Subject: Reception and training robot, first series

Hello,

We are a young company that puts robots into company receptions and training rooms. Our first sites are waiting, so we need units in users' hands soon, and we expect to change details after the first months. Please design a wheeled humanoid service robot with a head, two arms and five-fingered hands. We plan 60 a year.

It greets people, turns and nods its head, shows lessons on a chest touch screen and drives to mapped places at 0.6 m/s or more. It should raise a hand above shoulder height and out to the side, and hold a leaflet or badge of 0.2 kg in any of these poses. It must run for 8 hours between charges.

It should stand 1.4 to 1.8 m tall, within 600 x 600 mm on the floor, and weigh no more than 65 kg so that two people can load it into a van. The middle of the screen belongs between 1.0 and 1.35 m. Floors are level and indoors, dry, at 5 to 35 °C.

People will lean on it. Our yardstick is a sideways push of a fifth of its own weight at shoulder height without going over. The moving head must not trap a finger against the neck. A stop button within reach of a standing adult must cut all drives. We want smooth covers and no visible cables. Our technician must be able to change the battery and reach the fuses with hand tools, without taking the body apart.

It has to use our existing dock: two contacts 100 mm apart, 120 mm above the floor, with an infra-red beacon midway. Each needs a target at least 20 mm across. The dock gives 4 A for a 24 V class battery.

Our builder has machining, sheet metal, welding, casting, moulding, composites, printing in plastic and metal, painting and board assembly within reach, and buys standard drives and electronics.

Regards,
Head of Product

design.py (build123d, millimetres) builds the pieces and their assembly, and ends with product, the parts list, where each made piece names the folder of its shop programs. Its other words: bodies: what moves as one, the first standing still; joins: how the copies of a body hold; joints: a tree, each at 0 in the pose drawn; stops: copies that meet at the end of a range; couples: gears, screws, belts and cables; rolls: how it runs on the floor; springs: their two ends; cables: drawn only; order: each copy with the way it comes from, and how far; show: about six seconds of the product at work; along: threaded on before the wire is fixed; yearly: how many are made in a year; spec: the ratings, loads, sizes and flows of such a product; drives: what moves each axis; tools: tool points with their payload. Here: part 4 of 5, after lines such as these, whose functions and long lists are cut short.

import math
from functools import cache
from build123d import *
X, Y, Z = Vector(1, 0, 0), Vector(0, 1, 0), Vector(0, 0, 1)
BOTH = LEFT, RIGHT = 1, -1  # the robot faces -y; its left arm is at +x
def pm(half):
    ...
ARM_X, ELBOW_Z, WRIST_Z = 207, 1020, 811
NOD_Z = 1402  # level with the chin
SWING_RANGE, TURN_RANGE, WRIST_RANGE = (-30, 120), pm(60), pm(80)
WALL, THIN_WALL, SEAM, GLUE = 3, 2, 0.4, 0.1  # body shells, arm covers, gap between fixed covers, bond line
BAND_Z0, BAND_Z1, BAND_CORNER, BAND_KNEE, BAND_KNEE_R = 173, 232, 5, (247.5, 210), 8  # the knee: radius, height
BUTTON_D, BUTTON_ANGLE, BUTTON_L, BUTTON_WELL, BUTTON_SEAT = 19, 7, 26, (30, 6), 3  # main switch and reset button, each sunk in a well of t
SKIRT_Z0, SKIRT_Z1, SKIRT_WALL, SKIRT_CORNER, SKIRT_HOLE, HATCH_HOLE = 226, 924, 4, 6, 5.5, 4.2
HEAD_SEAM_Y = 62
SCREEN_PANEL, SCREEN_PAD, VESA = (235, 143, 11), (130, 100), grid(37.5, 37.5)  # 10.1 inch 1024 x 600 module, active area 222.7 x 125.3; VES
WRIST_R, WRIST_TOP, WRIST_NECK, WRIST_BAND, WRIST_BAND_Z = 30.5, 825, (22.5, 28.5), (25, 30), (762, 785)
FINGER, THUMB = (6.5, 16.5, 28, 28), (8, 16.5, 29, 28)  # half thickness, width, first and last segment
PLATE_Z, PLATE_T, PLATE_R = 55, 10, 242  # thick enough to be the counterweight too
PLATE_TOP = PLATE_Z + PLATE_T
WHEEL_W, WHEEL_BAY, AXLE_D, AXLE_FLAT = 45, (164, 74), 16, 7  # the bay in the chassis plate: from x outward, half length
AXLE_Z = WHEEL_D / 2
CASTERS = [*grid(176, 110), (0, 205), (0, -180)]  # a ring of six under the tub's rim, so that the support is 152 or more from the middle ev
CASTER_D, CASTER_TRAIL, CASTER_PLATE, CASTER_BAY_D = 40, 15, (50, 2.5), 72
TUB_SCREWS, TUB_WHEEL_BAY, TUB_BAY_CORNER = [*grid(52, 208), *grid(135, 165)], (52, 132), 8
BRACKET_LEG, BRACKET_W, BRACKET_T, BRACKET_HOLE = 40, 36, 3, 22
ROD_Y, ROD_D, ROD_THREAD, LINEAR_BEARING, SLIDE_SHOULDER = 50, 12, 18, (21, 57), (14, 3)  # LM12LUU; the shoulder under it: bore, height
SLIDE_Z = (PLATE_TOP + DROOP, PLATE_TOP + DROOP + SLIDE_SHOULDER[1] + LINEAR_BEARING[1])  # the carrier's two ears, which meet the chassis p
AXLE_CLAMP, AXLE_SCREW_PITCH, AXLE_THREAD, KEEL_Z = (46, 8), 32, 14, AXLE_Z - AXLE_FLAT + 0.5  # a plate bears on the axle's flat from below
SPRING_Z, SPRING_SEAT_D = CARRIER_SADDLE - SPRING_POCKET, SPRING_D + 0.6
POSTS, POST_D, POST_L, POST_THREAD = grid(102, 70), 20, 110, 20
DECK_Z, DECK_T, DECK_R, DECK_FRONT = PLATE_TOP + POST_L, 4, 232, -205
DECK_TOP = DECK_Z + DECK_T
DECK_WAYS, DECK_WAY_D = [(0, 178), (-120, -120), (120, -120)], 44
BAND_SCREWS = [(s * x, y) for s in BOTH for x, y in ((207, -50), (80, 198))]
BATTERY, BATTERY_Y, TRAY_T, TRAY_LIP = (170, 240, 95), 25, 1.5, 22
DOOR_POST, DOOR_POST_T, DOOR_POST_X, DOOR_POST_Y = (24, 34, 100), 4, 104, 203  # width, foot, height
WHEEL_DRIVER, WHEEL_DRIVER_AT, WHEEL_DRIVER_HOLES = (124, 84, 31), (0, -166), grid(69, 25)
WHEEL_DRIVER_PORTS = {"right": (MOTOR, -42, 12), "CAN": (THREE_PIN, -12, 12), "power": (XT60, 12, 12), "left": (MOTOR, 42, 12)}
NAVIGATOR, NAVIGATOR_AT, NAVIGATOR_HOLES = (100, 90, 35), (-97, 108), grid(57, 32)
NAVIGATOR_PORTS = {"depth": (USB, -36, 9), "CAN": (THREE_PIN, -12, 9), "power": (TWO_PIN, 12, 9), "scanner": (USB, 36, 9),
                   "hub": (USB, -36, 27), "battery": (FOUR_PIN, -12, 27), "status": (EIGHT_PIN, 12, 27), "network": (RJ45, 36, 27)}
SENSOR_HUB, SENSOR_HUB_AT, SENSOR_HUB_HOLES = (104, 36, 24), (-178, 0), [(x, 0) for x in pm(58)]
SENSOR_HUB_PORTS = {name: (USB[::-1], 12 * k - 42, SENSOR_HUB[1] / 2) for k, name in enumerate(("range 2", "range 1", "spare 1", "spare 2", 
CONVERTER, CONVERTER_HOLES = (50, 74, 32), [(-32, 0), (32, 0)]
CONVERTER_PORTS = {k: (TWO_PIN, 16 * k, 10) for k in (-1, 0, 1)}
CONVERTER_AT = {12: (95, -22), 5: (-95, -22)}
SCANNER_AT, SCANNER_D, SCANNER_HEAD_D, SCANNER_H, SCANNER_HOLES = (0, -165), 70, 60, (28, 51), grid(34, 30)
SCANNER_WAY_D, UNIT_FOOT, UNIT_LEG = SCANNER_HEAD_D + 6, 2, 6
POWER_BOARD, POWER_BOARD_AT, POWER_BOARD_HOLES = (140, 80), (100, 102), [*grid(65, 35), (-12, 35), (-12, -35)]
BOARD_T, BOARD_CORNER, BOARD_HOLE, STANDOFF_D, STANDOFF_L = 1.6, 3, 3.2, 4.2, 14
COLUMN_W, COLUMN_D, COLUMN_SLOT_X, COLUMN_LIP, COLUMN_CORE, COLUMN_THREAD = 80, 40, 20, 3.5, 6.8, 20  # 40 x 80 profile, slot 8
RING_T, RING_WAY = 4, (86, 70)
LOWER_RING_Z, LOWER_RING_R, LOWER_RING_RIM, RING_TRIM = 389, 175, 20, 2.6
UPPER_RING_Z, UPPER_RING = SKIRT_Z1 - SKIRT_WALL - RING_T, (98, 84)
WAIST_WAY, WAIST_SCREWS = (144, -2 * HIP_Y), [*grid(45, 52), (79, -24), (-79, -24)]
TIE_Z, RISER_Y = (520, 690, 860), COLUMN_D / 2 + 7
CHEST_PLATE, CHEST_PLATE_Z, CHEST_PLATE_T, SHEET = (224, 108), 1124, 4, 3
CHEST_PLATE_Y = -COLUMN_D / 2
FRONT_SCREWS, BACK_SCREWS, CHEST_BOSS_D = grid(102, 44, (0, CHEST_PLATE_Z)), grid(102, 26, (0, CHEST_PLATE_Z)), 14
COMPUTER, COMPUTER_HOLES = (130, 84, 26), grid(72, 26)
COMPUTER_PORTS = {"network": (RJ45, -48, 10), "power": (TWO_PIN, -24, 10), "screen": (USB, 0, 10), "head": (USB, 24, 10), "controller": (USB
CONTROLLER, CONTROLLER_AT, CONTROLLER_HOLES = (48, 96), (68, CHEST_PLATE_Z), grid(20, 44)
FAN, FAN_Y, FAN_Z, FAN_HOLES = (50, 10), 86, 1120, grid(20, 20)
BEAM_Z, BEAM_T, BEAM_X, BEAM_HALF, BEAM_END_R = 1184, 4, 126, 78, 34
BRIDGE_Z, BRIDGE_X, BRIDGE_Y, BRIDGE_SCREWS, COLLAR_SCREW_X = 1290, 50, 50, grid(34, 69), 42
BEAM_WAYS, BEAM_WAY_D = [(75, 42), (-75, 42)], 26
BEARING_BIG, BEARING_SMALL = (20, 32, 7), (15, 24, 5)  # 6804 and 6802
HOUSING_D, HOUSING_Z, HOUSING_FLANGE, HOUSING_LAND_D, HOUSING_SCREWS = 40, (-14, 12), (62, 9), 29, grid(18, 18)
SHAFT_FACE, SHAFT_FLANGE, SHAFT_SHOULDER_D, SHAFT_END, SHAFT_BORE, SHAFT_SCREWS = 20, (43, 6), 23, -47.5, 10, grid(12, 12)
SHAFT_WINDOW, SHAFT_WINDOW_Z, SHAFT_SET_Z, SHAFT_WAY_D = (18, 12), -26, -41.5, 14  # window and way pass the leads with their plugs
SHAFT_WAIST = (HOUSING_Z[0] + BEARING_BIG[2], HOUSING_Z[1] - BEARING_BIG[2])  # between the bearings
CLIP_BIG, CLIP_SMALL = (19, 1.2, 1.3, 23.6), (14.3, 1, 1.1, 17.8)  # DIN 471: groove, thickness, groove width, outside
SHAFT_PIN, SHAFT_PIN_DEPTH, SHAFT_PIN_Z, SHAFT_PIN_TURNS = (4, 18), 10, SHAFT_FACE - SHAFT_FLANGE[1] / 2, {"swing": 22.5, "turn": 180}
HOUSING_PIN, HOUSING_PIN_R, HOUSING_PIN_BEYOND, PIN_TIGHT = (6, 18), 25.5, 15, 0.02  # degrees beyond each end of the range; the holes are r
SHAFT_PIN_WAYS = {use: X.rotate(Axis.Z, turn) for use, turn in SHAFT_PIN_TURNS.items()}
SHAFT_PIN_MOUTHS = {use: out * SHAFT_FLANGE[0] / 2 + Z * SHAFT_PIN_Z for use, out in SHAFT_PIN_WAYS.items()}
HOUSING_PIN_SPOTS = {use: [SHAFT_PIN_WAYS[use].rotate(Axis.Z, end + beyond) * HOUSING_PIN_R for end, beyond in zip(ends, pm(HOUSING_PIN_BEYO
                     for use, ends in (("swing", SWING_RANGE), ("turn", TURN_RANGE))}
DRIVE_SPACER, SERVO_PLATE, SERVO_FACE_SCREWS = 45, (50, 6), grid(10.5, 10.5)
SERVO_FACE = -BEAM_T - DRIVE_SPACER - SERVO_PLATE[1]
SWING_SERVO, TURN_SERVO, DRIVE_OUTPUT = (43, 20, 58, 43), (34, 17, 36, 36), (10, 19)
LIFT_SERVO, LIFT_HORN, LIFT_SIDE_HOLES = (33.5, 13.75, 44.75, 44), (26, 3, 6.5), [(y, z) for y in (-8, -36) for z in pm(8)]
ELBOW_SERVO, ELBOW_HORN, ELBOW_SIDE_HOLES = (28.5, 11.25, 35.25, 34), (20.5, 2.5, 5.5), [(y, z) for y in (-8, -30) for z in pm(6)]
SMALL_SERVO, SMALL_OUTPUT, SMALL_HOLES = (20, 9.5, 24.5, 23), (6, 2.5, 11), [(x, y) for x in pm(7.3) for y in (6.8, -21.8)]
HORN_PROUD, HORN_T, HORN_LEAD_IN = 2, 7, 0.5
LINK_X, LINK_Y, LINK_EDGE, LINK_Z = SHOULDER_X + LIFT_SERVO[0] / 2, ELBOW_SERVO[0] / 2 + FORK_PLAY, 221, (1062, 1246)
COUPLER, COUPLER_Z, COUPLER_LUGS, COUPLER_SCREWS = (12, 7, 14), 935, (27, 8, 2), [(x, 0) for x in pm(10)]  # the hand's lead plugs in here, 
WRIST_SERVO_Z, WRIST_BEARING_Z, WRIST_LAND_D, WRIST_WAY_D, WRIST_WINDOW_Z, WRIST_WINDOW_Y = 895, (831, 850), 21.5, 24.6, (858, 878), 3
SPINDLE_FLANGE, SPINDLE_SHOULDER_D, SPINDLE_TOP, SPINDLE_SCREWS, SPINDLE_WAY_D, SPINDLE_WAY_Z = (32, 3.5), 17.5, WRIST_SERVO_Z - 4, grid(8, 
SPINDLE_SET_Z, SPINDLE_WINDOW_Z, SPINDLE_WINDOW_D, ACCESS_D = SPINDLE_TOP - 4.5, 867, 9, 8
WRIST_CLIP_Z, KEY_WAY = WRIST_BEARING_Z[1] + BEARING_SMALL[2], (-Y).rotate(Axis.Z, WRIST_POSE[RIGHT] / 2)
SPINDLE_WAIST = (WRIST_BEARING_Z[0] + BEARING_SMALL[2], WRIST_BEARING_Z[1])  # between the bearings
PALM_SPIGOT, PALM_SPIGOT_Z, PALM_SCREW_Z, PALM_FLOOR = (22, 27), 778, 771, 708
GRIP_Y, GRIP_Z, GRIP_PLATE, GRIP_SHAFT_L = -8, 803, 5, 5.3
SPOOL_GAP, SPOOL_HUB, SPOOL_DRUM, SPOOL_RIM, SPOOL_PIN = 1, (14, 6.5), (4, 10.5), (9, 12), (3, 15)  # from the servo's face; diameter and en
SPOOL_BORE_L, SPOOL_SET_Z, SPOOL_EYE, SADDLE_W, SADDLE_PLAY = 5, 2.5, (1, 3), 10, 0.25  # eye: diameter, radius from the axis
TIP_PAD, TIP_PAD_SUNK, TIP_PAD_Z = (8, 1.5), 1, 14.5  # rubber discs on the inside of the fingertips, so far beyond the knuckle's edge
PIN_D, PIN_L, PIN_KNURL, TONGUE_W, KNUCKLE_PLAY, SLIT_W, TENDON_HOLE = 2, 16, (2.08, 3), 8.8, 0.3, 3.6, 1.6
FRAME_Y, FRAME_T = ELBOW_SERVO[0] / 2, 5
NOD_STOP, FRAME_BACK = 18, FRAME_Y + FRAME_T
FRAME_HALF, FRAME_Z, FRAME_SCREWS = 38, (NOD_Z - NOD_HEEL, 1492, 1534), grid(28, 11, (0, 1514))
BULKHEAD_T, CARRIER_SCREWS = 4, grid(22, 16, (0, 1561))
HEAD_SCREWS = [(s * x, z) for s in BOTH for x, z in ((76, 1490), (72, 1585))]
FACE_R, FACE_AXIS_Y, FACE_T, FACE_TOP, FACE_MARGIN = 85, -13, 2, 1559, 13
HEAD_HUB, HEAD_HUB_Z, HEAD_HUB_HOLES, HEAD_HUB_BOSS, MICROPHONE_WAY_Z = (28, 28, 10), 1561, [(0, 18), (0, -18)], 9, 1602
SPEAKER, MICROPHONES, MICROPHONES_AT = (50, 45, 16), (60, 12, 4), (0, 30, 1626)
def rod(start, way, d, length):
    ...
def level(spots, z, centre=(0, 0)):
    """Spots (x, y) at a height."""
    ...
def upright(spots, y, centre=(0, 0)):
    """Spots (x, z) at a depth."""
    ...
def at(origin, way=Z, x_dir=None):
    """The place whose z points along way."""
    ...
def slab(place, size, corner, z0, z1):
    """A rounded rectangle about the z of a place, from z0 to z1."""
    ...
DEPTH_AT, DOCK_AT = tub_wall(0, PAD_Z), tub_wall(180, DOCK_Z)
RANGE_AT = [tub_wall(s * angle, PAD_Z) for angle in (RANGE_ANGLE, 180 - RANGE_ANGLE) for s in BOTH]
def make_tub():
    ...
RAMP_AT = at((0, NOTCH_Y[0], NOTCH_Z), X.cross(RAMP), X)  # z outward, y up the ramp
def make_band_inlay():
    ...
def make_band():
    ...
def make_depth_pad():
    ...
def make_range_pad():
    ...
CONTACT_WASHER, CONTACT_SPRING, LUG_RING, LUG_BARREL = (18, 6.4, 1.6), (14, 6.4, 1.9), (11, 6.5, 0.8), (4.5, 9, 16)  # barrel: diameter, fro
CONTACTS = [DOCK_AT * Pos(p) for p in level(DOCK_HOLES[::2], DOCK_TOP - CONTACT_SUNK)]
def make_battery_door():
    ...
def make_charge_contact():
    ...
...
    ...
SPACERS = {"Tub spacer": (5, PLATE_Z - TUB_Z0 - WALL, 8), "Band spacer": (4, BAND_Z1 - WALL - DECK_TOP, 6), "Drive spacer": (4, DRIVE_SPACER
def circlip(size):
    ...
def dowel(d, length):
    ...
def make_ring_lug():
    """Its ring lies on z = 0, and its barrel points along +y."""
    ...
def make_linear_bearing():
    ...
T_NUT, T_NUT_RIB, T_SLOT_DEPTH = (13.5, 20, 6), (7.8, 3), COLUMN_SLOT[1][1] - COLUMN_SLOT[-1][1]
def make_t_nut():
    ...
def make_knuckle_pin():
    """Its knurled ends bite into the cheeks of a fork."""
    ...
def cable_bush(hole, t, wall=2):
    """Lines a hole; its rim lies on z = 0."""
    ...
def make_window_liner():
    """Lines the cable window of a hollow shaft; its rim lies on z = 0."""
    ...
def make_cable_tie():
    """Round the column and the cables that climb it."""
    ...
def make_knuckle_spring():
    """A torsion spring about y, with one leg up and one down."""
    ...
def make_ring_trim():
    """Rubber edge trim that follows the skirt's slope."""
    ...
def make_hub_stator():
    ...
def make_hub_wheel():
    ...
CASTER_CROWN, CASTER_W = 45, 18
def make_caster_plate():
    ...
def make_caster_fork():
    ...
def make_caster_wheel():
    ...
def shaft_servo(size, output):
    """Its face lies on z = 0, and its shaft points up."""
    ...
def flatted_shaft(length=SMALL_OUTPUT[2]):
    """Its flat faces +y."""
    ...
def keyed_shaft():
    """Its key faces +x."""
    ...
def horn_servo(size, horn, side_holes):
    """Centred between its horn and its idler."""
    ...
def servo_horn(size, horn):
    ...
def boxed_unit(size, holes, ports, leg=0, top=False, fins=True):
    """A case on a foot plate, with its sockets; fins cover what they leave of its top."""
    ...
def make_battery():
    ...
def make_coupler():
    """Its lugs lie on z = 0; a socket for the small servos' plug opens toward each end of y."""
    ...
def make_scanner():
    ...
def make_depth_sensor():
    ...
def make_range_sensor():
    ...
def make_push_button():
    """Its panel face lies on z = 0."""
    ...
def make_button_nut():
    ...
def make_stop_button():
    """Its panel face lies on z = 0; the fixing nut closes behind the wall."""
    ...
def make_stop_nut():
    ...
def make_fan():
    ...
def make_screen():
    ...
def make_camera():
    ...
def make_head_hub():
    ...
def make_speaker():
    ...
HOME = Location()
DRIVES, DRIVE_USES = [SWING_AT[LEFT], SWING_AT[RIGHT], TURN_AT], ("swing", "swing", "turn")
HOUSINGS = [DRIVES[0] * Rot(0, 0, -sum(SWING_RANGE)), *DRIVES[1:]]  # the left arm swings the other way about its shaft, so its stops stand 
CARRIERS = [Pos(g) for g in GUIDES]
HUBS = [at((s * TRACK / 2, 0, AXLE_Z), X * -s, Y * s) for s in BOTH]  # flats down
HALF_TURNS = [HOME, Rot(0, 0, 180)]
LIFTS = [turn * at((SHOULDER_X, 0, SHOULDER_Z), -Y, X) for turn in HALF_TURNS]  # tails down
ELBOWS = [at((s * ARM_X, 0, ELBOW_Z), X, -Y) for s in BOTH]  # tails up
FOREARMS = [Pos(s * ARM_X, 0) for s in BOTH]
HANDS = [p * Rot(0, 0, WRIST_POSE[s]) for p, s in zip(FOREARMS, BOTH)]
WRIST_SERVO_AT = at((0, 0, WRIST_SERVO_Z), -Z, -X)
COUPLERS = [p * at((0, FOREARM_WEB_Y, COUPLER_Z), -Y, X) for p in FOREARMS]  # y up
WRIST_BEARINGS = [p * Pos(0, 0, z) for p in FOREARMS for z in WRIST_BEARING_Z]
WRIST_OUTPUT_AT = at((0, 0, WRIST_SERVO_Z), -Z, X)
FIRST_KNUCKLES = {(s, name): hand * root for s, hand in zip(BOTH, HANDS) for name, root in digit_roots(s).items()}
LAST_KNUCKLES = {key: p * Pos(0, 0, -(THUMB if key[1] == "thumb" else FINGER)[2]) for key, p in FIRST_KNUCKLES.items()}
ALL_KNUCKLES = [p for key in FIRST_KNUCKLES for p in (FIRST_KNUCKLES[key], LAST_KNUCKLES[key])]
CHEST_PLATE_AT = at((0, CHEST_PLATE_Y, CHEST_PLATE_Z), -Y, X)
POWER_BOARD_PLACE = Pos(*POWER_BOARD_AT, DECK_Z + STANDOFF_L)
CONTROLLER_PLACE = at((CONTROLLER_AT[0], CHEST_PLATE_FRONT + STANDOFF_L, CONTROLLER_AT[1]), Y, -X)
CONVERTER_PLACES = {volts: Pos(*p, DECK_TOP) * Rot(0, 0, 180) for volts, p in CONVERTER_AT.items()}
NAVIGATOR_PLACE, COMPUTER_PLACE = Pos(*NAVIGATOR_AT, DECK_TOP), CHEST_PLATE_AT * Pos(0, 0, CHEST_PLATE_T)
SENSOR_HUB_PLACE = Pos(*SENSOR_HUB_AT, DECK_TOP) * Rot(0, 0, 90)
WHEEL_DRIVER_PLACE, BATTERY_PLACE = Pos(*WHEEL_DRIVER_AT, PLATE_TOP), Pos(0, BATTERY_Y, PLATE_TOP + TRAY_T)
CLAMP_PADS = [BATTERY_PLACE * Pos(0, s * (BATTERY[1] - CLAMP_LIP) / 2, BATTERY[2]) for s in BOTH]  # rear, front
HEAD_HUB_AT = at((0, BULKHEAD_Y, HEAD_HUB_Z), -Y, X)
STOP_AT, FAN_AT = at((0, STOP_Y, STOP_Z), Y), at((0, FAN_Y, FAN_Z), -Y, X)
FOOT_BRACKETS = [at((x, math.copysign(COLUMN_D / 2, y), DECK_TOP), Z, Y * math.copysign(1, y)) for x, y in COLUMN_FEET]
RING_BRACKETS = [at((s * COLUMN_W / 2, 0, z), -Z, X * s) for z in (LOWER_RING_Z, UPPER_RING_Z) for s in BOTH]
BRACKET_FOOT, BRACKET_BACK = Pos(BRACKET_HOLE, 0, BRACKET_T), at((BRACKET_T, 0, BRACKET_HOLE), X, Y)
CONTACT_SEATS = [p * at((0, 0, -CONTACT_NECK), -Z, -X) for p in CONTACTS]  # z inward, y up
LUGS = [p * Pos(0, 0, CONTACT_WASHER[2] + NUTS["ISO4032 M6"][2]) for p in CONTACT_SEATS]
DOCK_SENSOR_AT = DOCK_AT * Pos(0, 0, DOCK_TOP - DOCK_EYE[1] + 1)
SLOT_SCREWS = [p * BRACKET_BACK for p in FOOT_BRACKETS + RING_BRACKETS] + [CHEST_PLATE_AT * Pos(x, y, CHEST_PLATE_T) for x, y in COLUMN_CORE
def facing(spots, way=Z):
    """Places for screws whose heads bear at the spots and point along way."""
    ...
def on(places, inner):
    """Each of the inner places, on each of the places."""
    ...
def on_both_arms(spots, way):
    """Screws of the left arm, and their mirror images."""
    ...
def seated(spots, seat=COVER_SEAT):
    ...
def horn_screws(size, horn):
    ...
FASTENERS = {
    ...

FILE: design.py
    "Converter screw": ("ISO7380 M4x6", facing([p for c in CONVERTER_AT.values() for p in level(CONVERTER_HOLES, DECK_TOP + UNIT_FOOT, c)])),
    "Sensor hub screw": ("ISO7380 M4x6", on([SENSOR_HUB_PLACE], facing(level(SENSOR_HUB_HOLES, UNIT_FOOT)))),
    "Scanner screw": ("ISO7380 M4x6", facing(level(SCANNER_HOLES, DECK_Z - UNIT_FOOT, SCANNER_AT), -Z)),
    "Computer screw": ("ISO4762 M4x12", facing(level(NAVIGATOR_HOLES, DECK_TOP + UNIT_LEG + UNIT_FOOT, NAVIGATOR_AT))
                       + on([CHEST_PLATE_AT], facing(level(COMPUTER_HOLES, CHEST_PLATE_T + UNIT_LEG + UNIT_FOOT)))),
    "Board standoff": (f"STANDOFF M3x{STANDOFF_L}", on([POWER_BOARD_PLACE], facing(level(POWER_BOARD_HOLES, -STANDOFF_L)))
                       + on([CONTROLLER_PLACE], facing(level(CONTROLLER_HOLES, -STANDOFF_L)))),
    "Board screw": ("ISO4762 M3x8", on([POWER_BOARD_PLACE], facing(level(POWER_BOARD_HOLES, BOARD_T))) + on([CONTROLLER_PLACE], facing(level(CONTROLLER_HOLES, BOARD_T)))),
    "Column screw": ("ISO4762 M8x20", facing(level(COLUMN_CORES, DECK_Z), -Z) + facing(level(COLUMN_CORES, BEAM_Z + BEAM_T))),
    "Slot screw": ("ISO7380 M8x12", SLOT_SCREWS),
    "Ring bolt": ("ISO7380 M8x20", facing([p for z in (LOWER_RING_Z, UPPER_RING_Z) for p in level(RING_BOLTS, z + RING_T)])),
    "Ring nut": ("ISO7040 M8", on(RING_BRACKETS, [BRACKET_FOOT])),
    "Band screw": ("ISO4762 M4x12", facing(level(BAND_SCREWS, BAND_Z1))),
    "Contact nut": ("ISO4032 M6", on(CONTACT_SEATS, [Pos(0, 0, CONTACT_WASHER[2])])),
    "Lug nut": ("ISO4032 M6", on(LUGS, [Pos(0, 0, LUG_RING[2] + CONTACT_SPRING[2])])),
    "Waist screw": ("ISO7380 M4x12", facing(level(WAIST_SCREWS, SKIRT_Z1 + WALL))),
    "Housing screw": ("ISO4762 M4x20", on(DRIVES, facing(level(HOUSING_SCREWS, HOUSING_FLANGE[1])))),
    "Servo face screw": ("ISO4762 M3x12", on(DRIVES, facing(level(SERVO_FACE_SCREWS, SERVO_FACE + SERVO_PLATE[1])))),
    "Shaft set screw": ("ISO4026 M5x5", on(DRIVES, [at((0, DRIVE_OUTPUT[0] / 2 + 5, SHAFT_SET_Z), Y)])),
    "Fork screw": ("ISO7380 M4x8", on(DRIVES, facing(level(SHAFT_SCREWS, SHAFT_FACE + SHEET)))),
    "Bridge screw": ("ISO4762 M4x8", facing(level(BRIDGE_SCREWS, BEAM_Z + 2 * BEAM_T))),
    "Collar screw": ("ISO7380 M4x8", facing([(s * COLLAR_SCREW_X, 0, BRIDGE_Z + WALL) for s in BOTH])),
    "Chest insert": ("INSERT M4x8", facing(upright(FRONT_SCREWS, CHEST_PLATE_FRONT), Y)),
    "Chest front screw": ("ISO4762 M4x10", facing(upright(FRONT_SCREWS, CHEST_PLATE_Y), Y)),
    "Chest back screw": ("ISO4762 M4x12", facing(upright(BACK_SCREWS, BACK_SEAT), Y)),
    "Screen screw": ("ISO7380 M4x8", on([SCREEN_PLACE], facing(level(VESA, SCREEN_BACK - WALL), -Z))),
    "Fan screw": ("TAPPING 2.9x16", on([FAN_AT], facing(level(FAN_HOLES, FAN[1])))),
    "Lift horn screw": ("ISO7380 M3x8", on(LIFTS, horn_screws(LIFT_SERVO, LIFT_HORN))),
    "Lift servo screw": ("ISO7380 M3x8", on_both_arms([(LINK_X + SHEET, y, z) for y, z in LIFT_LINK_SCREWS], X)),
    "Elbow servo screw": ("ISO10642 M3x8", on(HALF_TURNS, [at(p, Y * s) for s in BOTH for p in upright(ELBOW_LINK_SCREWS, s * LINK_BACK)])),
    "Horn screw": ("ISO7380 M2.5x8", on([*ELBOWS, NOD_AT], horn_screws(ELBOW_SERVO, ELBOW_HORN))),
    "Shoulder cap screw": ("ISO4762 M3x8", on_both_arms(seated(BALL_SEATS), Y)),
    "Upper cover screw": ("ISO4762 M3x8", on_both_arms(seated(SLEEVE_SEATS + UPPER_ARM_SEATS), Y)),
    "Lower cover screw": ("ISO4762 M3x8", on(FOREARMS, facing(seated([*YOKE_SEATS, *FOREARM_SEATS, BRACE_SEAT]), Y))),
    "Cuff screw": ("ISO7380 M3x6", on(FOREARMS, facing(seated([CUFF_SEAT], COVER_SEAT - 2), Y))),
    "Wrist housing screw": ("ISO4762 M3x8", on(FOREARMS, facing(level(WRIST_SCREWS, WRIST_SERVO_Z)))),
    "Wrist servo screw": ("ISO4762 M2x25", on(FOREARMS, facing(level(SMALL_HOLES, WRIST_SERVO_Z + SMALL_SERVO[3] - 1)))),
    "Coupler screw": ("ISO7380 M3x5", on(COUPLERS, facing(level(COUPLER_SCREWS, COUPLER_LUGS[2])))),
    "Spindle set screw": ("ISO4026 M3x5", on(HANDS, [at((0, -SMALL_OUTPUT[1] - 5, SPINDLE_SET_Z), -Y)])),
    "Wrist screw": ("ISO7380 M3x6", on(HANDS, facing(level(SPINDLE_SCREWS, WRIST_TOP - WALL), -Z))),
    "Palm screw": ("TAPPING 2.9x9.5", on(HANDS, [at((0, WRIST_BAND[1], PALM_SCREW_Z), Y)])),
    "Palm insert": ("INSERT M2x4", on(HANDS, facing(upright(SMALL_HOLES, GRIP_SEAT, (0, GRIP_Z)), -Y))),
    "Finger servo screw": ("ISO4762 M2x25", on(HANDS, facing(upright(SMALL_HOLES, GRIP_Y + 1, (0, GRIP_Z)), -Y))),
    "Spool set screw": ("ISO4026 M3x4", on(HANDS, [GRIP_AT * at((0, SMALL_OUTPUT[1] + 4, SPOOL_GAP + SPOOL_SET_Z), Y)])),
    "Frame servo screw": ("ISO7380 M3x10", facing(upright(FRAME_SERVO_SCREWS, FRAME_Y + FRAME_T), Y)),
    "Neck screw": ("ISO4762 M3x8", facing(seated(NECK_SCREWS), Y)),
    "Head insert": ("INSERT M4x8", facing(upright(FRAME_SCREWS, FRAME_Y), Y)),
    "Head frame screw": ("ISO4762 M4x12", facing(upright(FRAME_SCREWS, FRAME_Y + FRAME_T), Y)),
    "Carrier screw": ("TAPPING 2.9x13", facing(upright(CARRIER_SCREWS, FRAME_Y), Y)),
    "Hub screw": ("TAPPING 2.9x9.5", on([HEAD_HUB_AT], facing(level(HEAD_HUB_HOLES, UNIT_FOOT)))),
    "Head shell screw": ("TAPPING 2.9x13", facing(upright(HEAD_SCREWS, HEAD_SEAM_Y + 4), Y)),
}
BIG_BEARINGS = on(DRIVES, [Pos(0, 0, HOUSING_Z[0]), Pos(0, 0, HOUSING_Z[1] - BEARING_BIG[2])])
PLACES = {
    "Angle bracket": FOOT_BRACKETS + RING_BRACKETS,
    "Guide rod": facing(level(RODS, PLATE_TOP)),
    "Linear bearing": on(CARRIERS, facing(level(SLIDES, SLIDE_Z[1] - LINEAR_BEARING[1]))),
    "Post": facing(level(POSTS, PLATE_TOP)),
    "Tub spacer": facing(level(TUB_SCREWS, PLATE_Z), -Z),
    "Band spacer": facing(level(BAND_SCREWS, DECK_TOP)),
    "Slot nut": on(SLOT_SCREWS[:-2], [Pos(0, 0, -BRACKET_T - COLUMN_LIP)]) + on(SLOT_SCREWS[-2:], [Pos(0, 0, -CHEST_PLATE_T - COLUMN_LIP)]),
    "Drive spacer": on(DRIVES, facing(level(HOUSING_SCREWS, -BEAM_T - DRIVE_SPACER))),
    "Shaft stop pin": [p * at(SHAFT_PIN_MOUTHS[use], SHAFT_PIN_WAYS[use]) * Pos(0, 0, -SHAFT_PIN_DEPTH) for p, use in zip(DRIVES, DRIVE_USES)],
    "Housing stop pin": [p * Pos(hole) for p, use in zip(HOUSINGS, DRIVE_USES) for hole in HOUSING_PIN_SPOTS[use]],
    "Deck cable bush": facing(level(DECK_WAYS, DECK_TOP)),
    "Cable tie": [Pos(0, 0, z) for z in TIE_Z],
    "Door post": [Pos(s * DOOR_POST_X, DOOR_POST_Y, PLATE_TOP) for s in BOTH],
    "Window liner": on(DRIVES, [at((0, BEARING_BIG[0] / 2, SHAFT_WINDOW_Z), Y, Z)]),
    "Spindle cable sleeve": on(HANDS, [at((0, -BEARING_SMALL[0] / 2, SPINDLE_WINDOW_Z), -Y)]),
    "Fork cable bush": on(DRIVES[:2], [Pos(0, 0, SHAFT_FACE + SHEET)]),
    "Large cable bush": facing(level(BEAM_WAYS, BEAM_Z + BEAM_T)),
    "Finger segment": [p for (_, name), p in FIRST_KNUCKLES.items() if name != "thumb"],
    "Finger tip": [p for (_, name), p in LAST_KNUCKLES.items() if name != "thumb"],
    "Fingertip pad": [p * tip_pad_seat(THUMB if name == "thumb" else FINGER) for (_, name), p in LAST_KNUCKLES.items()],
    **{name: places for name, (_, places) in FASTENERS.items()},
}


def fasteners(name):
    kind, places = FASTENERS[name]
    return [p * standard(kind) for p in places]


if __name__ == "__main__":
    assembly = Compound(children=[
        Pos(0, 0, PLATE_Z) * make_chassis_plate(),  # Chassis plate-1
        *[p * make_caster_plate() for p in CASTER_PLACES],  # Caster plate
        *[Pos(c) * make_caster_fork() for c in CASTERS],  # Caster fork
        *[Pos(c) * make_caster_wheel() for c in CASTERS],  # Caster wheel
        *[p * make_angle_bracket() for p in PLACES["Angle bracket"]],  # Angle bracket
        *[p * make_guide_rod() for p in PLACES["Guide rod"]],  # Guide rod
        *[p * make_wheel_carrier() for p in CARRIERS],  # Wheel carrier
        *[p * make_linear_bearing() for p in PLACES["Linear bearing"]],  # Linear bearing
        *[p * Pos(0, 0, AXLE_Z - AXLE_FLAT - AXLE_CLAMP[1]) * make_axle_clamp() for p in CARRIERS],  # Axle clamp
        *[p * make_hub_stator() for p in HUBS],  # Hub motor stator
        *[p * make_hub_wheel() for p in HUBS],  # Hub motor tyre
        *[Pos(*g, SPRING_Z) * make_wheel_spring() for g in GUIDES],  # Wheel spring
        *[Pos(*g, DECK_Z) * make_spring_guide() for g in GUIDES],  # Spring guide
        Pos(0, BATTERY_Y, PLATE_TOP) * make_battery_tray(),  # Battery tray-1
        BATTERY_PLACE * make_battery(),  # Battery-1
        *[p * make_clamp_pad() for p in CLAMP_PADS],  # Clamp pad
        BATTERY_PLACE * make_battery_clamp(),  # Battery clamp-1
        HOME * make_battery_strap(),  # Battery strap-1
        *[p * make_door_post() for p in PLACES["Door post"]],  # Door post
        WHEEL_DRIVER_PLACE * boxed_unit(WHEEL_DRIVER, WHEEL_DRIVER_HOLES, WHEEL_DRIVER_PORTS, top=True),  # Wheel driver-1
        *[p * make_post() for p in PLACES["Post"]],  # Post
        Pos(0, 0, DECK_Z) * make_deck(),  # Deck-1
        POWER_BOARD_PLACE * make_power_board(),  # Power board-1
        CONVERTER_PLACES[12] * boxed_unit(CONVERTER, CONVERTER_HOLES, CONVERTER_PORTS),  # Servo converter-1
        CONVERTER_PLACES[5] * boxed_unit(CONVERTER, CONVERTER_HOLES, CONVERTER_PORTS),  # Logic converter-1
        NAVIGATOR_PLACE * boxed_unit(NAVIGATOR, NAVIGATOR_HOLES, NAVIGATOR_PORTS, UNIT_LEG, top=True),  # Navigation computer-1
        SENSOR_HUB_PLACE * boxed_unit(SENSOR_HUB, SENSOR_HUB_HOLES, SENSOR_HUB_PORTS, top=True, fins=False),  # Sensor hub-1
        Pos(*SCANNER_AT, DECK_Z - UNIT_FOOT) * make_scanner(),  # Laser scanner-1
        HOME * make_tub(),  # Tub-1
        *[p * spacer(*SPACERS["Tub spacer"]) for p in PLACES["Tub spacer"]],  # Tub spacer
        DEPTH_AT * make_depth_pad(),  # Depth sensor pad-1
        DEPTH_AT * make_depth_sensor(),  # Depth sensor-1
        *[p * make_range_pad() for p in RANGE_AT],  # Range sensor pad
        *[p * make_range_sensor() for p in RANGE_AT],  # Range sensor
        HOME * make_battery_door(),  # Battery door-1
        *[p * make_charge_contact() for p in CONTACTS],  # Charge contact
        *[p * tube(*CONTACT_WASHER) for p in CONTACT_SEATS],  # Contact washer
        *[p * make_ring_lug() for p in LUGS],  # Charge lug
        *[p * Pos(0, 0, LUG_RING[2]) * tube(*CONTACT_SPRING) for p in LUGS],  # Lug spring washer
        DOCK_SENSOR_AT * make_range_sensor(),  # Dock sensor-1
        HOME * make_band(),  # Band-1
        RAMP_AT * Pos(0, 0, GLUE) * make_band_inlay(),  # Band inlay-1
        *[p * spacer(*SPACERS["Band spacer"]) for p in PLACES["Band spacer"]],  # Band spacer
        Pos(0, 0, DECK_TOP) * make_column(),  # Column-1
        *[p * make_t_nut() for p in PLACES["Slot nut"]],  # Slot nut
        Pos(0, 0, LOWER_RING_Z) * make_lower_ring(),  # Lower ring-1
        Pos(0, 0, LOWER_RING_Z) * make_ring_trim(),  # Ring trim-1

        Pos(0, 0, UPPER_RING_Z) * make_upper_ring(),  # Upper ring-1
        HOME * make_skirt(),  # Skirt-1
        HOME * make_hatch(),  # Hatch-1
        BUTTONS[0] * make_push_button(),  # Main switch-1
        BUTTONS[0] * Pos(0, 0, -BUTTON_SEAT - 4) * make_button_nut(),  # Main switch nut-1
        BUTTONS[1] * make_push_button(),  # Reset button-1
        BUTTONS[1] * Pos(0, 0, -BUTTON_SEAT - 4) * make_button_nut(),  # Reset button nut-1
        HOME * make_hip_insert(),  # Hip insert-1
        HOME * make_waist(),  # Waist-1
        CHEST_PLATE_AT * make_chest_plate(),  # Chest plate-1
        COMPUTER_PLACE * boxed_unit(COMPUTER, COMPUTER_HOLES, COMPUTER_PORTS, UNIT_LEG),  # Interface computer-1
        CONTROLLER_PLACE * make_body_controller(),  # Body controller-1
        HOME * make_chest_front(),  # Chest front-1
        HOME * make_chest_back(),  # Chest back-1
        SCREEN_PLACE * make_screen(),  # Touch screen-1
        SCREEN_PLACE * make_screen_bezel(),  # Screen bezel-1
        STOP_AT * make_stop_button(),  # Stop button-1
        STOP_AT * Pos(0, 0, -WALL - 6) * make_stop_nut(),  # Stop button nut-1
        FAN_AT * make_fan(),  # Fan-1
        HOME * make_shoulder_beam(),  # Shoulder beam-1
        *[p * cable_bush(SHAFT_WAY_D, SHEET) for p in PLACES["Fork cable bush"]],  # Fork cable bush
        *[p * cable_bush(BEAM_WAY_D, BEAM_T) for p in PLACES["Large cable bush"]],  # Large cable bush
        *[p * cable_bush(DECK_WAY_D, DECK_T) for p in PLACES["Deck cable bush"]],  # Deck cable bush
        TURN_AT * Pos(0, 0, SHAFT_FACE) * cable_bush(SHAFT_WAY_D, SHEET, 0.8),  # Neck cable bush-1
        *[p * make_window_liner() for p in PLACES["Window liner"]],  # Window liner
        *[p * cable_bush(SPINDLE_WINDOW_D, 4, 0.8) for p in PLACES["Spindle cable sleeve"]],  # Spindle cable sleeve
        *[p * make_cable_tie() for p in PLACES["Cable tie"]],  # Cable tie
        HOME * make_neck_bridge(),  # Neck bridge-1
        *[p * make_bearing_housing() for p in HOUSINGS],  # Bearing housing
        *[p * dowel(*HOUSING_PIN) for p in PLACES["Housing stop pin"]],  # Housing stop pin
        *[p * outer_ring(BEARING_BIG) for p in BIG_BEARINGS],  # Shaft bearing outer ring
        *[p * inner_ring(BEARING_BIG) for p in BIG_BEARINGS],  # Shaft bearing inner ring
        *[p * make_hollow_shaft() for p in DRIVES],  # Hollow shaft
        *[p * dowel(*SHAFT_PIN) for p in PLACES["Shaft stop pin"]],  # Shaft stop pin
        *[p * Pos(0, 0, SHAFT_WAIST[0]) * make_shaft_spacer() for p in DRIVES],  # Shaft spacer
        *[p * Pos(0, 0, HOUSING_Z[0] - CLIP_BIG[1]) * circlip(CLIP_BIG) for p in DRIVES],  # Shaft circlip
        *[p * spacer(*SPACERS["Drive spacer"]) for p in PLACES["Drive spacer"]],  # Drive spacer
        *[p * Pos(0, 0, SERVO_FACE) * make_servo_plate() for p in DRIVES],  # Servo plate
        *[p * Pos(0, 0, SERVO_FACE) * shaft_servo(SWING_SERVO, DRIVE_OUTPUT) for p in DRIVES[:2]],  # Swing servo
        *[p * Pos(0, 0, SERVO_FACE) * keyed_shaft() for p in DRIVES[:2]],  # Swing servo output
        TURN_AT * Pos(0, 0, SERVO_FACE) * shaft_servo(TURN_SERVO, DRIVE_OUTPUT),  # Turn servo-1
        TURN_AT * Pos(0, 0, SERVO_FACE) * keyed_shaft(),  # Turn servo output-1
        *[p * make_shoulder_fork() for p in HALF_TURNS],  # Shoulder fork
        HOME * make_shoulder_ball_left(),  # Shoulder ball left-1
        HOME * make_shoulder_ball_right(),  # Shoulder ball right-1
        *[p * horn_servo(LIFT_SERVO, LIFT_HORN, tuple(LIFT_SIDE_HOLES)) for p in LIFTS],  # Lift servo
        *[p * servo_horn(LIFT_SERVO, LIFT_HORN) for p in LIFTS],  # Lift servo horn
        *[p * make_upper_link() for p in HALF_TURNS],  # Upper link
        HOME * make_shoulder_sleeve_left(),  # Shoulder sleeve left-1
        HOME * make_shoulder_sleeve_right(),  # Shoulder sleeve right-1
        HOME * make_upper_arm_left(),  # Upper arm left-1
        HOME * make_upper_arm_right(),  # Upper arm right-1
        HOME * make_elbow_cover_left(),  # Elbow cover left-1
        HOME * make_elbow_cover_right(),  # Elbow cover right-1
        *[p * horn_servo(ELBOW_SERVO, ELBOW_HORN, tuple(ELBOW_SIDE_HOLES)) for p in [*ELBOWS, NOD_AT]],  # Hinge servo
        *[p * servo_horn(ELBOW_SERVO, ELBOW_HORN) for p in [*ELBOWS, NOD_AT]],  # Hinge servo horn
        *[p * make_forearm_link() for p in FOREARMS],  # Forearm link
        *[p * make_elbow_yoke() for p in FOREARMS],  # Elbow yoke
        *[p * make_elbow_cap() for p in on(FOREARMS, on([Pos(0, 0, ELBOW_Z)], HALF_TURNS))],  # Elbow cap
        *[p * make_forearm_cover() for p in FOREARMS],  # Forearm cover
        *[p * make_cuff() for p in FOREARMS],  # Cuff
        *[p * WRIST_SERVO_AT * shaft_servo(SMALL_SERVO, SMALL_OUTPUT) for p in FOREARMS],  # Wrist servo
        *[p * WRIST_OUTPUT_AT * flatted_shaft() for p in HANDS],  # Wrist servo output
        *[p * make_coupler() for p in COUPLERS],  # Hand lead coupler
        *[p * make_wrist_housing() for p in FOREARMS],  # Wrist housing
        *[p * outer_ring(BEARING_SMALL) for p in WRIST_BEARINGS],  # Wrist bearing outer ring
        *[p * inner_ring(BEARING_SMALL) for p in WRIST_BEARINGS],  # Wrist bearing inner ring
        *[p * Pos(0, 0, WRIST_CLIP_Z) * circlip(CLIP_SMALL) for p in HANDS],  # Wrist circlip
        *[p * make_wrist_spindle() for p in HANDS],  # Wrist spindle
        *[p * Pos(0, 0, SPINDLE_WAIST[0]) * make_wrist_spacer() for p in HANDS],  # Wrist spacer
        *[p * make_wrist() for p in HANDS],  # Wrist ball
        HANDS[0] * make_palm_left(),  # Palm left-1
        HANDS[1] * make_palm_right(),  # Palm right-1
        *[p * GRIP_AT * shaft_servo(SMALL_SERVO, SMALL_OUTPUT) for p in HANDS],  # Finger servo
        *[p * GRIP_AT * flatted_shaft(GRIP_SHAFT_L) for p in HANDS],  # Finger servo output
        *[p * GRIP_AT * Pos(0, 0, SPOOL_GAP) * make_spool() for p in HANDS],  # Spool
        *[p * make_finger_segment() for p in PLACES["Finger segment"]],  # Finger segment
        *[p * make_finger_tip() for p in PLACES["Finger tip"]],  # Finger tip
        *[FIRST_KNUCKLES[s, "thumb"] * make_thumb_segment() for s in BOTH],  # Thumb segment
        *[LAST_KNUCKLES[s, "thumb"] * make_thumb_tip() for s in BOTH],  # Thumb tip
        *[p * rod((0, 0, 0), Z, *TIP_PAD) for p in PLACES["Fingertip pad"]],  # Fingertip pad
        *[p * make_knuckle_spring() for p in ALL_KNUCKLES],  # Knuckle spring
        *[p * at((0, 0, 0), Y) * make_knuckle_pin() for p in ALL_KNUCKLES],  # Knuckle pin
        HOME * make_collar(),  # Collar-1
        HOME * make_neck_fork(),  # Neck fork-1
        HOME * make_neck_sleeve(),  # Neck sleeve-1
        HOME * make_head_frame(),  # Head frame-1
        HOME * make_head_front(),  # Head front-1
        HOME * make_head_back(),  # Head back-1
        HOME * make_face_carrier(),  # Face carrier-1
        HOME * face_sheet(FACE_R - FACE_T, FACE_R),  # Face display-1
        CAMERA_PLACE * make_camera(),  # Camera-1
        HEAD_HUB_AT * make_head_hub(),  # Head hub-1
        HOME * make_visor(),  # Visor-1
        HOME * make_visor_rim(),  # Visor rim-1
        *[p * make_speaker() for p in EAR_PLACES],  # Loudspeaker
        *[p * make_ear_cap() for p in EAR_PLACES],  # Ear cap
        Pos(MICROPHONES_AT) * slab(HOME, MICROPHONES, 2, -MICROPHONES[2], 0),  # Microphone array-1
        *fasteners("Caster screw"),  # Caster screw
        *fasteners("Tub screw"),  # Tub screw
        *fasteners("Foot bolt"),  # Foot bolt
        *fasteners("Foot nut"),  # Foot nut
        *fasteners("Axle screw"),  # Axle screw
        *fasteners("Rod foot screw"),  # Rod foot screw
        *fasteners("Rod head screw"),  # Rod head screw
        *fasteners("Post foot screw"),  # Post foot screw
        *fasteners("Post head screw"),  # Post head screw
        *fasteners("Clamp screw"),  # Clamp screw
        *fasteners("Strap screw"),  # Strap screw
        *fasteners("Door post screw"),  # Door post screw
        *fasteners("Door screw"),  # Door screw
        *fasteners("Hatch insert"),  # Hatch insert
        *fasteners("Hatch screw"),  # Hatch screw
        *fasteners("Driver screw"),  # Driver screw
        *fasteners("Guide screw"),  # Guide screw
        *fasteners("Converter screw"),  # Converter screw
        *fasteners("Sensor hub screw"),  # Sensor hub screw
        *fasteners("Scanner screw"),  # Scanner screw
        *fasteners("Computer screw"),  # Computer screw
        *fasteners("Board standoff"),  # Board standoff
        *fasteners("Board screw"),  # Board screw
        *fasteners("Column screw"),  # Column screw
        *fasteners("Slot screw"),  # Slot screw
        *fasteners("Ring bolt"),  # Ring bolt
        *fasteners("Ring nut"),  # Ring nut
        *fasteners("Band screw"),  # Band screw
        *fasteners("Contact nut"),  # Contact nut
        *fasteners("Lug nut"),  # Lug nut
        *fasteners("Waist screw"),  # Waist screw
        *fasteners("Housing screw"),  # Housing screw
        *fasteners("Servo face screw"),  # Servo face screw
        *fasteners("Shaft set screw"),  # Shaft set screw
        *fasteners("Fork screw"),  # Fork screw
        *fasteners("Bridge screw"),  # Bridge screw
        *fasteners("Collar screw"),  # Collar screw
        *fasteners("Chest insert"),  # Chest insert
        *fasteners("Chest front screw"),  # Chest front screw
        *fasteners("Chest back screw"),  # Chest back screw
        *fasteners("Screen screw"),  # Screen screw
        *fasteners("Fan screw"),  # Fan screw
        *fasteners("Lift horn screw"),  # Lift horn screw
        *fasteners("Lift servo screw"),  # Lift servo screw
        *fasteners("Elbow servo screw"),  # Elbow servo screw
        *fasteners("Horn screw"),  # Horn screw
        *fasteners("Shoulder cap screw"),  # Shoulder cap screw
        *fasteners("Upper cover screw"),  # Upper cover screw
        *fasteners("Lower cover screw"),  # Lower cover screw
        *fasteners("Cuff screw"),  # Cuff screw
        *fasteners("Wrist housing screw"),  # Wrist housing screw
        *fasteners("Wrist servo screw"),  # Wrist servo screw
        *fasteners("Coupler screw"),  # Coupler screw
        *fasteners("Spindle set screw"),  # Spindle set screw
        *fasteners("Wrist screw"),  # Wrist screw
        *fasteners("Palm screw"),  # Palm screw
        *fasteners("Palm insert"),  # Palm insert
        *fasteners("Finger servo screw"),  # Finger servo screw
        *fasteners("Spool set screw"),  # Spool set screw
        *fasteners("Frame servo screw"),  # Frame servo screw
        *fasteners("Neck screw"),  # Neck screw
        *fasteners("Head insert"),  # Head insert
        *fasteners("Head frame screw"),  # Head frame screw
        *fasteners("Carrier screw"),  # Carrier screw
        *fasteners("Hub screw"),  # Hub screw
        *fasteners("Head shell screw"),  # Head shell screw
    ])


# ================================================================ product
SIDES = {LEFT: "left", RIGHT: "right"}
WHITE, BLACK, MATT, ANODISED, POWDER = "#f4f2ea paint", "#0e0e10 paint", "#18181a plastic", "#2b2c30 paint", "#3c4046 paint"
STEEL, SHEET_ALLOY, BAR_ALLOY = "mild steel S235", "aluminium 5052-H32", "aluminium 6061-T6"


def c(name, *numbers):
    """Names of copies: the given ones, or all."""
    return [f"{name}-{n}" for n in numbers or range(1, len(PLACES[name]) + 1)]


def share(name, k, each=None, parts=2):
    """The copies of the k-th arm or drive."""
    each = each or len(PLACES[name]) // parts
    return c(name, *range(k * each + 1, (k + 1) * each + 1))


def nth(k, *names):
    return [f"{name}-{k + 1}" for name in names]


def spot(place, x=0, y=0, z=0):
    return [round(v, 3) for v in (place * Pos(x, y, z)).position]


def way(place, direction):
    return [round(v, 5) for v in (place * Pos(direction)).position - place.position]


def made(material, finish, *names):
    return {name: {"folder": name.lower().replace(" ", "_"), "material": material, "finish": finish} for name in names}


def bought(what, finish, grams, **more):
    return {"bought": what, "finish": finish, "grams": grams, **more}


PITCH = {2: 0.4, 2.5: 0.45, 3: 0.5, 4: 0.7, 5: 0.8, 6: 1, 8: 1.25}


def tapped(d, spots, direction, depth, male=False):
    return [{"male": male, "d": d, "pitch": PITCH.get(d, 1), "from": list(p), "to": list(Vector(p) + direction * depth)} for p in spots]


def side_threads(size, holes):
    return [t for s in BOTH for t in tapped(3, [(s * size[0] / 2, y, z) for y, z in holes], X * -s, 6)]


def horn_threads(size, horn):
    return [t for s in BOTH for t in tapped(horn[1], level(horn_holes(horn), s * (size[3] / 2 + HORN_PROUD)), Z * -s, HORN_T - 1)]


# Servos: the motor's lasting torque in mN m, and the gear ratio. The gears pass on 70%; the peak is three times the lasting torque, and the small brushed one's five times.
SERVOS = {"Swing servo": (18, 400), "Lift servo": (11, 540), "Hinge servo": (6.5, 400), "Turn servo": (6.5, 400), "Wrist servo": (1, 288), "Finger servo": (1, 288)}


def torques(servo):
    """Rated and peak, in N m."""
    motor, ratio = SERVOS[servo]
    rated = math.floor(motor * ratio * 0.7 / 100) / 10
    return rated, round(rated * (5 if motor == 1 else 3), 1)


def servo_unit(servo, kind, output):
    rated, peak = torques(servo)
    return f"{kind}, RS-485, {SERVOS[servo][1]}:1, {rated:g} N m continuous, {peak:g} N m peak, {output}, with 12-bit magnetic output encoder"


BRUSHLESS = "brushless bus servo 24 V (18 to 30 V)"
SWING_UNIT, TURN_UNIT = [servo_unit(name, BRUSHLESS, "keyed shaft") for name in ("Swing servo", "Turn servo")]
LIFT_UNIT, HINGE_UNIT = [servo_unit(name, BRUSHLESS, "through shaft in two ball bearings with a horn at each end") for name in ("Lift servo", "Hinge servo")]
SMALL_UNITS = {"Wrist servo": servo_unit("Wrist servo", "bus servo 12 V", "flatted shaft"),
               "Finger servo": servo_unit("Finger servo", "multi-turn bus servo 12 V with current limit", "short flatted shaft")}
HUB_UNIT, CASTER_UNIT = "hub motor 5.5 inch 24 V 100 W with Hall sensors and 1024-count encoder", "swivel castor 40 mm, polyurethane, 40 kg"
STOP_UNIT = "emergency stop button 22 mm, latching, two NC contacts, 24 V 3 A"
BUTTON_UNITS = {"Main switch": "latching main switch 19 mm, 32 V 30 A", "Reset button": "momentary push button 19 mm, one NO contact, 32 V 2 A"}
FACE_THREADS = tapped(3, level(SERVO_FACE_SCREWS, 0), -Z, 8)

pieces = {
    **made("PA12", WHITE, "Head front", "Head back", "Chest front", "Chest back", "Upper arm left", "Upper arm right", "Forearm cover", "Depth sensor pad", "Range sensor pad", "Battery door", "Hatch"),
    **made("PA12", BLACK, "Waist", "Hip insert", "Collar", "Neck sleeve", "Ear cap", "Visor rim", "Screen bezel", "Shoulder ball left", "Shoulder ball right", "Shoulder sleeve left",
           "Shoulder sleeve right", "Elbow cover left", "Elbow cover right", "Elbow yoke", "Elbow cap", "Cuff", "Wrist ball"),
    **made("PA12", MATT, "Palm left", "Palm right", "Finger segment", "Finger tip", "Thumb segment", "Thumb tip", "Face carrier"),
    **made("PA6", WHITE, "Skirt"), **made("ABS", WHITE, "Tub"), **made("ABS", BLACK, "Band"),
    **made("acrylic", "#3a3c3c plastic", "Band inlay"),
    **made("acrylic", "#1b1d20 plastic", "Visor"),  # smoked sheet that the face shines through
    **made(STEEL, POWDER, "Chassis plate", "Deck"), **made(STEEL, "zinc steel", "Angle bracket", "Axle clamp", "Battery tray", "Battery clamp", "Battery strap", "Door post"),
    **made("free-cutting steel 11SMnPb30", "zinc steel", "Post"), **made("hardened shaft steel", "steel", "Guide rod"), **made("steel C45", "blackened steel", "Hollow shaft"),
    **made(SHEET_ALLOY, "aluminium", "Lower ring", "Upper ring", "Chest plate", "Shoulder beam", "Neck bridge", "Servo plate", "Neck fork", "Head frame"),
    **made(SHEET_ALLOY, BLACK, "Shoulder fork", "Upper link", "Forearm link"),
    **made(BAR_ALLOY, "aluminium", "Wheel carrier", "Spring guide", "Bearing housing", "Shaft spacer", "Wrist housing", "Wrist spindle", "Wrist spacer", "Spool"),
    **made("aluminium 6063-T6", "aluminium", "Column"), **made("brass C360", "nickel", "Charge contact"), **made("spring steel", "blackened steel", "Wheel spring"),
    **made("foam", "black foam", "Clamp pad"), **made("FR4", "green", "Power board", "Body controller"),
    **{name: {"bought": kind} for name, (kind, _) in FASTENERS.items()},
    **{f"Shaft bearing {ring} ring": {"bought": "BEARING 6804"} for ring in ("inner", "outer")},
    **{f"Wrist bearing {ring} ring": {"bought": "BEARING 6802"} for ring in ("inner", "outer")},
    "Shaft circlip": bought("circlip DIN 471 20 x 1.2", "blackened steel", 1.3, material="spring steel", flexible=True),
    "Wrist circlip": bought("circlip DIN 471 15 x 1", "blackened steel", 0.7, material="spring steel", flexible=True),
    **{name: bought(f"hardened dowel pin ISO 8734 {d} m6 x {length}", "steel", grams, material="bearing steel 100Cr6")
       for name, (d, length), grams in (("Shaft stop pin", SHAFT_PIN, 1.8), ("Housing stop pin", HOUSING_PIN, 4))},
    "Knuckle spring": bought("torsion spring 0.45 x 4.2, 6 turns, fitted 55 degrees from free with its legs in line", "stainless steel", 0.1, material="stainless spring steel 301", flexible=True),
    "Knuckle pin": bought(f"hinge pin {PIN_D} x {PIN_L}, knurled at both ends", "stainless steel", 0.4, material="stainless steel 304"),
    "Fingertip pad": bought(f"self-adhesive non-slip rubber disc {TIP_PAD[0]} x {TIP_PAD[1]}", "black rubber", 0.1, material="rubber NBR"),
    "Contact washer": bought("large washer ISO 7093 M6", "zinc steel", 2.8, material=STEEL),
    "Charge lug": bought("tinned ring terminal DIN 46234 M6, 2.5 mm2", "nickel", 1.2, material="copper"),
    "Lug spring washer": bought("conical spring washer DIN 6796 M6, 2 high when free and 1.9 with its nut at 3 N m", "zinc steel", 1.4, material="spring steel"),
    **{f"{name} cable bush": bought(f"split nylon cable bush for a {d} mm hole, {t} mm deep", "black plastic", 0.5, material="PA6") for name, d, t in (
        ("Fork", SHAFT_WAY_D, SHEET), ("Large", BEAM_WAY_D, BEAM_T), ("Deck", DECK_WAY_D, DECK_T), ("Neck", SHAFT_WAY_D, SHEET))},
    "Window liner": bought("split oval nylon cable grommet 18 x 12", "black plastic", 0.3, material="PA6"),
    "Spindle cable sleeve": bought(f"split nylon cable bush for a {SPINDLE_WINDOW_D} mm hole, 4 mm deep", "black plastic", 0.1, material="PA6"),
    "Cable tie": bought("cable tie 4.8 x 300", "black plastic", 1.8, material="PA6", flexible=True),  # drawn without its head
    "Linear bearing": bought("linear ball bearing LM12LUU, 12 x 21 x 57, sealed", "steel", 80, material="bearing steel 100Cr6"),
    **{name: bought(f"hexagon spacer M{d} x {length}, male-female", "zinc steel", round(length * SPACER_FLATS[d] ** 2 / 170), material="free-cutting steel 11SMnPb30",
                    threads=tapped(d, [(0, 0, 0)], -Z, stud, male=True) + tapped(d, [(0, 0, length)], -Z, SPACER_THREAD)) for name, (d, length, stud) in SPACERS.items()},
    "Slot nut": bought("T-slot nut M8 for slot 8, with a sprung ball", "zinc steel", 10, material=STEEL, threads=tapped(8, [(0, 0, T_NUT_RIB[1])], -Z, T_NUT[2] + T_NUT_RIB[1])),
    "Ring trim": bought("rubber edge trim for 4 mm sheet", "black rubber", 60, material="rubber EPDM"),
    "Caster plate": bought(CASTER_UNIT, "zinc steel", 80, material=STEEL), "Caster fork": bought(CASTER_UNIT, "zinc steel", 60, material=STEEL),
    "Caster wheel": bought(CASTER_UNIT, "dark grey plastic", 35),
    "Hub motor stator": bought(HUB_UNIT, "steel", 1300), "Hub motor tyre": bought(HUB_UNIT, "black rubber", 1200),
    "Battery": bought("LiFePO4 battery 25.6 V 30 Ah with protection board, thermistor and a coulomb-counting gauge on isolated RS-485", "#27457a plastic", 6300),
    "Wheel driver": bought("two-channel hub motor driver 24 V, 15 A a channel, CAN, which brakes by shorting the phases when its supply is cut", ANODISED, 420),
    "Servo converter": bought("DC converter 24 V to 12 V 5 A, short-circuit proof", "aluminium", 240), "Logic converter": bought("DC converter 24 V to 5 V 10 A, short-circuit proof", "aluminium", 250),
    "Navigation computer": bought("fanless navigation computer 5 V 10 W with attitude sensor, three USB ports, Ethernet, CAN, RS-485, and four inputs and two outputs of 24 V, isolated", ANODISED, 480),
    "Sensor hub": bought("seven-port USB hub in a flanged metal case, 5 V 0.3 W, fed by its host", ANODISED, 140),
    "Interface computer": bought("fanless Android computer 5 V 10 W, 4 GB, 32 GB, wireless LAN, three USB ports, Ethernet", ANODISED, 400),
    "Laser scanner": bought("laser scanner 905 nm, 20 m, 5 V 2.5 W, USB", "black plastic", 190),
    "Depth sensor": bought("depth sensor 5 V 1.5 W, USB", "black plastic", 30), "Range sensor": bought("time-of-flight range sensor 5 V 0.3 W, USB", "black plastic", 8),
    "Dock sensor": bought("infra-red dock beacon receiver with time-of-flight range sensor 5 V 0.4 W, USB", "black plastic", 9),
    **{name: bought(unit, "stainless steel", 30, threads=tapped(BUTTON_D, [(0, 0, 0)], -Z, 24, male=True)) for name, unit in BUTTON_UNITS.items()},
    **{f"{name} nut": bought(unit, "stainless steel", 4, threads=tapped(BUTTON_D, [(0, 0, 0)], Z, 4)) for name, unit in BUTTON_UNITS.items()},
    "Stop button": bought(STOP_UNIT, "red plastic", 50, threads=tapped(22, [(0, 0, 0)], -Z, 12, male=True)),
    "Stop button nut": bought(STOP_UNIT, "black plastic", 4, threads=tapped(22, [(0, 0, 0)], Z, 6)),
    "Fan": bought("fan 50 x 10, 12 V 0.8 W", "black plastic", 18),
    "Touch screen": bought("touch screen 10.1 inch, 5 V 4 W, VESA 75", "#353840 plastic", 520, threads=tapped(4, level(VESA, SCREEN_BACK), Z, 6)),
    "Face display": bought("flexible LED dot-matrix display 5 V 3 W", "black plastic", 55), "Camera": bought("depth camera 2 MP, 5 V 2 W, USB", "#151a45 plastic", 72),
    "Loudspeaker": bought("loudspeaker 50 mm, 4 ohm 3 W", "black plastic", 42), "Microphone array": bought("four-microphone array 5 V 0.3 W, USB", "green plastic", 6),
    "Head hub": bought("USB hub with stereo amplifier, 5 V, 2 x 3 W, with wire-to-board sockets", "black plastic", 16),
    "Hand lead coupler": bought("keyed four-pin latching coupler 2 A, with two screw lugs", "white plastic", 2),
    "Swing servo": bought(SWING_UNIT, ANODISED, 400, threads=FACE_THREADS), "Swing servo output": bought(SWING_UNIT, "steel", 20),
    "Turn servo": bought(TURN_UNIT, ANODISED, 130, threads=FACE_THREADS), "Turn servo output": bought(TURN_UNIT, "steel", 20),
    "Lift servo": bought(LIFT_UNIT, ANODISED, 175, threads=side_threads(LIFT_SERVO, LIFT_SIDE_HOLES)),
    "Lift servo horn": bought(LIFT_UNIT, "aluminium", 25, threads=horn_threads(LIFT_SERVO, LIFT_HORN)),
    "Hinge servo": bought(HINGE_UNIT, ANODISED, 88, threads=side_threads(ELBOW_SERVO, ELBOW_SIDE_HOLES)),
    "Hinge servo horn": bought(HINGE_UNIT, "aluminium", 14, threads=horn_threads(ELBOW_SERVO, ELBOW_HORN)),
    **{name: bought(unit, "black plastic", 20) for name, unit in SMALL_UNITS.items()},
    **{f"{name} output": bought(unit, "steel", 5) for name, unit in SMALL_UNITS.items()},
}

bodies, joints, drives, couples, springs, stops, joins = {"frame": c("Chassis plate", 1)}, [], [], [], [], [], []


def hinge(name, parent, child, copies, origin, axis, limits=None, **more):
    bodies[child] = copies
    joints.append({"name": name, "type": "hinge", "on": parent, "moves": child, "at": list(origin), "axis": list(axis), **({"range": limits} if limits else {}), **more})


def drive(joint, fixed, moving, k, speed, ratings=None):
    rated, peak = ratings or torques(fixed)
    drives.append({"joint": joint, "by": nth(k, fixed, moving), "rated": rated, "peak": peak, "speed": speed})


def join(how, hosts, guests):
    """Each guest to its host; one host may take all."""
    joins.extend([guest, hosts[i * len(hosts) // len(guests)], how] for i, guest in enumerate(guests))


def shaft_group(k):
    """What turns with the k-th hollow shaft."""
    return nth(k, "Hollow shaft", "Shaft stop pin", "Shaft spacer", "Shaft circlip", "Shaft set screw", "Window liner") + share("Shaft bearing inner ring", k, 2) + share("Fork screw", k, 4)


def pin_stops(joint, k, ends, sense=1):
    """Where the k-th shaft's pin meets those of its housing; sense is -1 where the joint counts against the shaft's own z."""
    overrun = HOUSING_PIN_BEYOND - math.degrees(math.asin((SHAFT_PIN[0] + HOUSING_PIN[0]) / 2 / HOUSING_PIN_R))
    stops.extend({"joint": joint, "at": round(end + past, 1), "between": [*nth(k, "Shaft stop pin"), pin]}
                 for end, past, pin in zip(ends, pm(overrun), share("Housing stop pin", k, 2)[::sense]))


def put(copies, direction=Z, travel=40, **more):
    return {"put": [copies] if isinstance(copies, str) else copies, "from": list(direction), "travel": travel, **more}


def group(name, steps):
    return {"group": name, "steps": steps}


def first(*copies):
    return {"put": list(copies)}


def screw_in(name, numbers=None, spare=4):
    """Steps that bring fasteners in along their own axes, those with the same axis together."""
    kind, places = FASTENERS[name]
    travel = 18 if kind in NUTS else float(kind.split("x")[1]) + spare
    steps = {}
    for copy in numbers or c(name):
        steps.setdefault(tuple(way(places[int(copy.rpartition("-")[2]) - 1], Z)), []).append(copy)
    return [put(copies, direction, travel) for direction, copies in steps.items()]


for k, (x, y) in enumerate(CASTERS):
    hinge(f"castor {k + 1} swivel", "frame", f"castor {k + 1} fork", nth(k, "Caster fork"), (x, y, CASTER_CROWN), Z)
    hinge(f"castor {k + 1} roll", f"castor {k + 1} fork", f"castor {k + 1} wheel", nth(k, "Caster wheel"), (x, y + CASTER_TRAIL, CASTER_D / 2), X)

hinge("head turn", "frame", "neck", shaft_group(2) + nth(0, "Turn servo output", "Neck fork", "Neck sleeve", "Neck cable bush") + nth(2, "Hinge servo horn") + share("Horn screw", 2, 8) + c("Neck screw"),
      (0, 0, BRIDGE_Z), Z, list(TURN_RANGE))
pin_stops("head turn", 2, TURN_RANGE)
hinge("head nod", "neck", "head", nth(2, "Hinge servo") + nth(0, "Head frame", "Head front", "Head back", "Face carrier", "Face display", "Camera", "Visor", "Visor rim", "Microphone array", "Head hub")
      + c("Loudspeaker", 1, 2) + c("Ear cap", 1, 2) + [n for name in ("Frame servo screw", "Head insert", "Head frame screw", "Carrier screw", "Hub screw", "Head shell screw") for n in c(name)],
      (0, 0, NOD_Z), X, [-15, 15])
# The controller holds both neck servos to their lasting torque, 20 N at the chin.
drive("head turn", "Turn servo", "Turn servo output", 0, 60)
drive("head nod", "Hinge servo", "Hinge servo horn", 2, 45)
stops += [{"joint": "head nod", "at": s * NOD_STOP, "between": ["Neck fork-1", "Head frame-1"]} for s in BOTH]

GRIP_RANGE, FINGER_RANGES, THUMB_RANGES = 350, (70, 70), (40, 52)  # the spool takes in 14 mm, which each digit's two knuckles use up; the thumb ends on the palm, against the index finger
hand_steps = {}
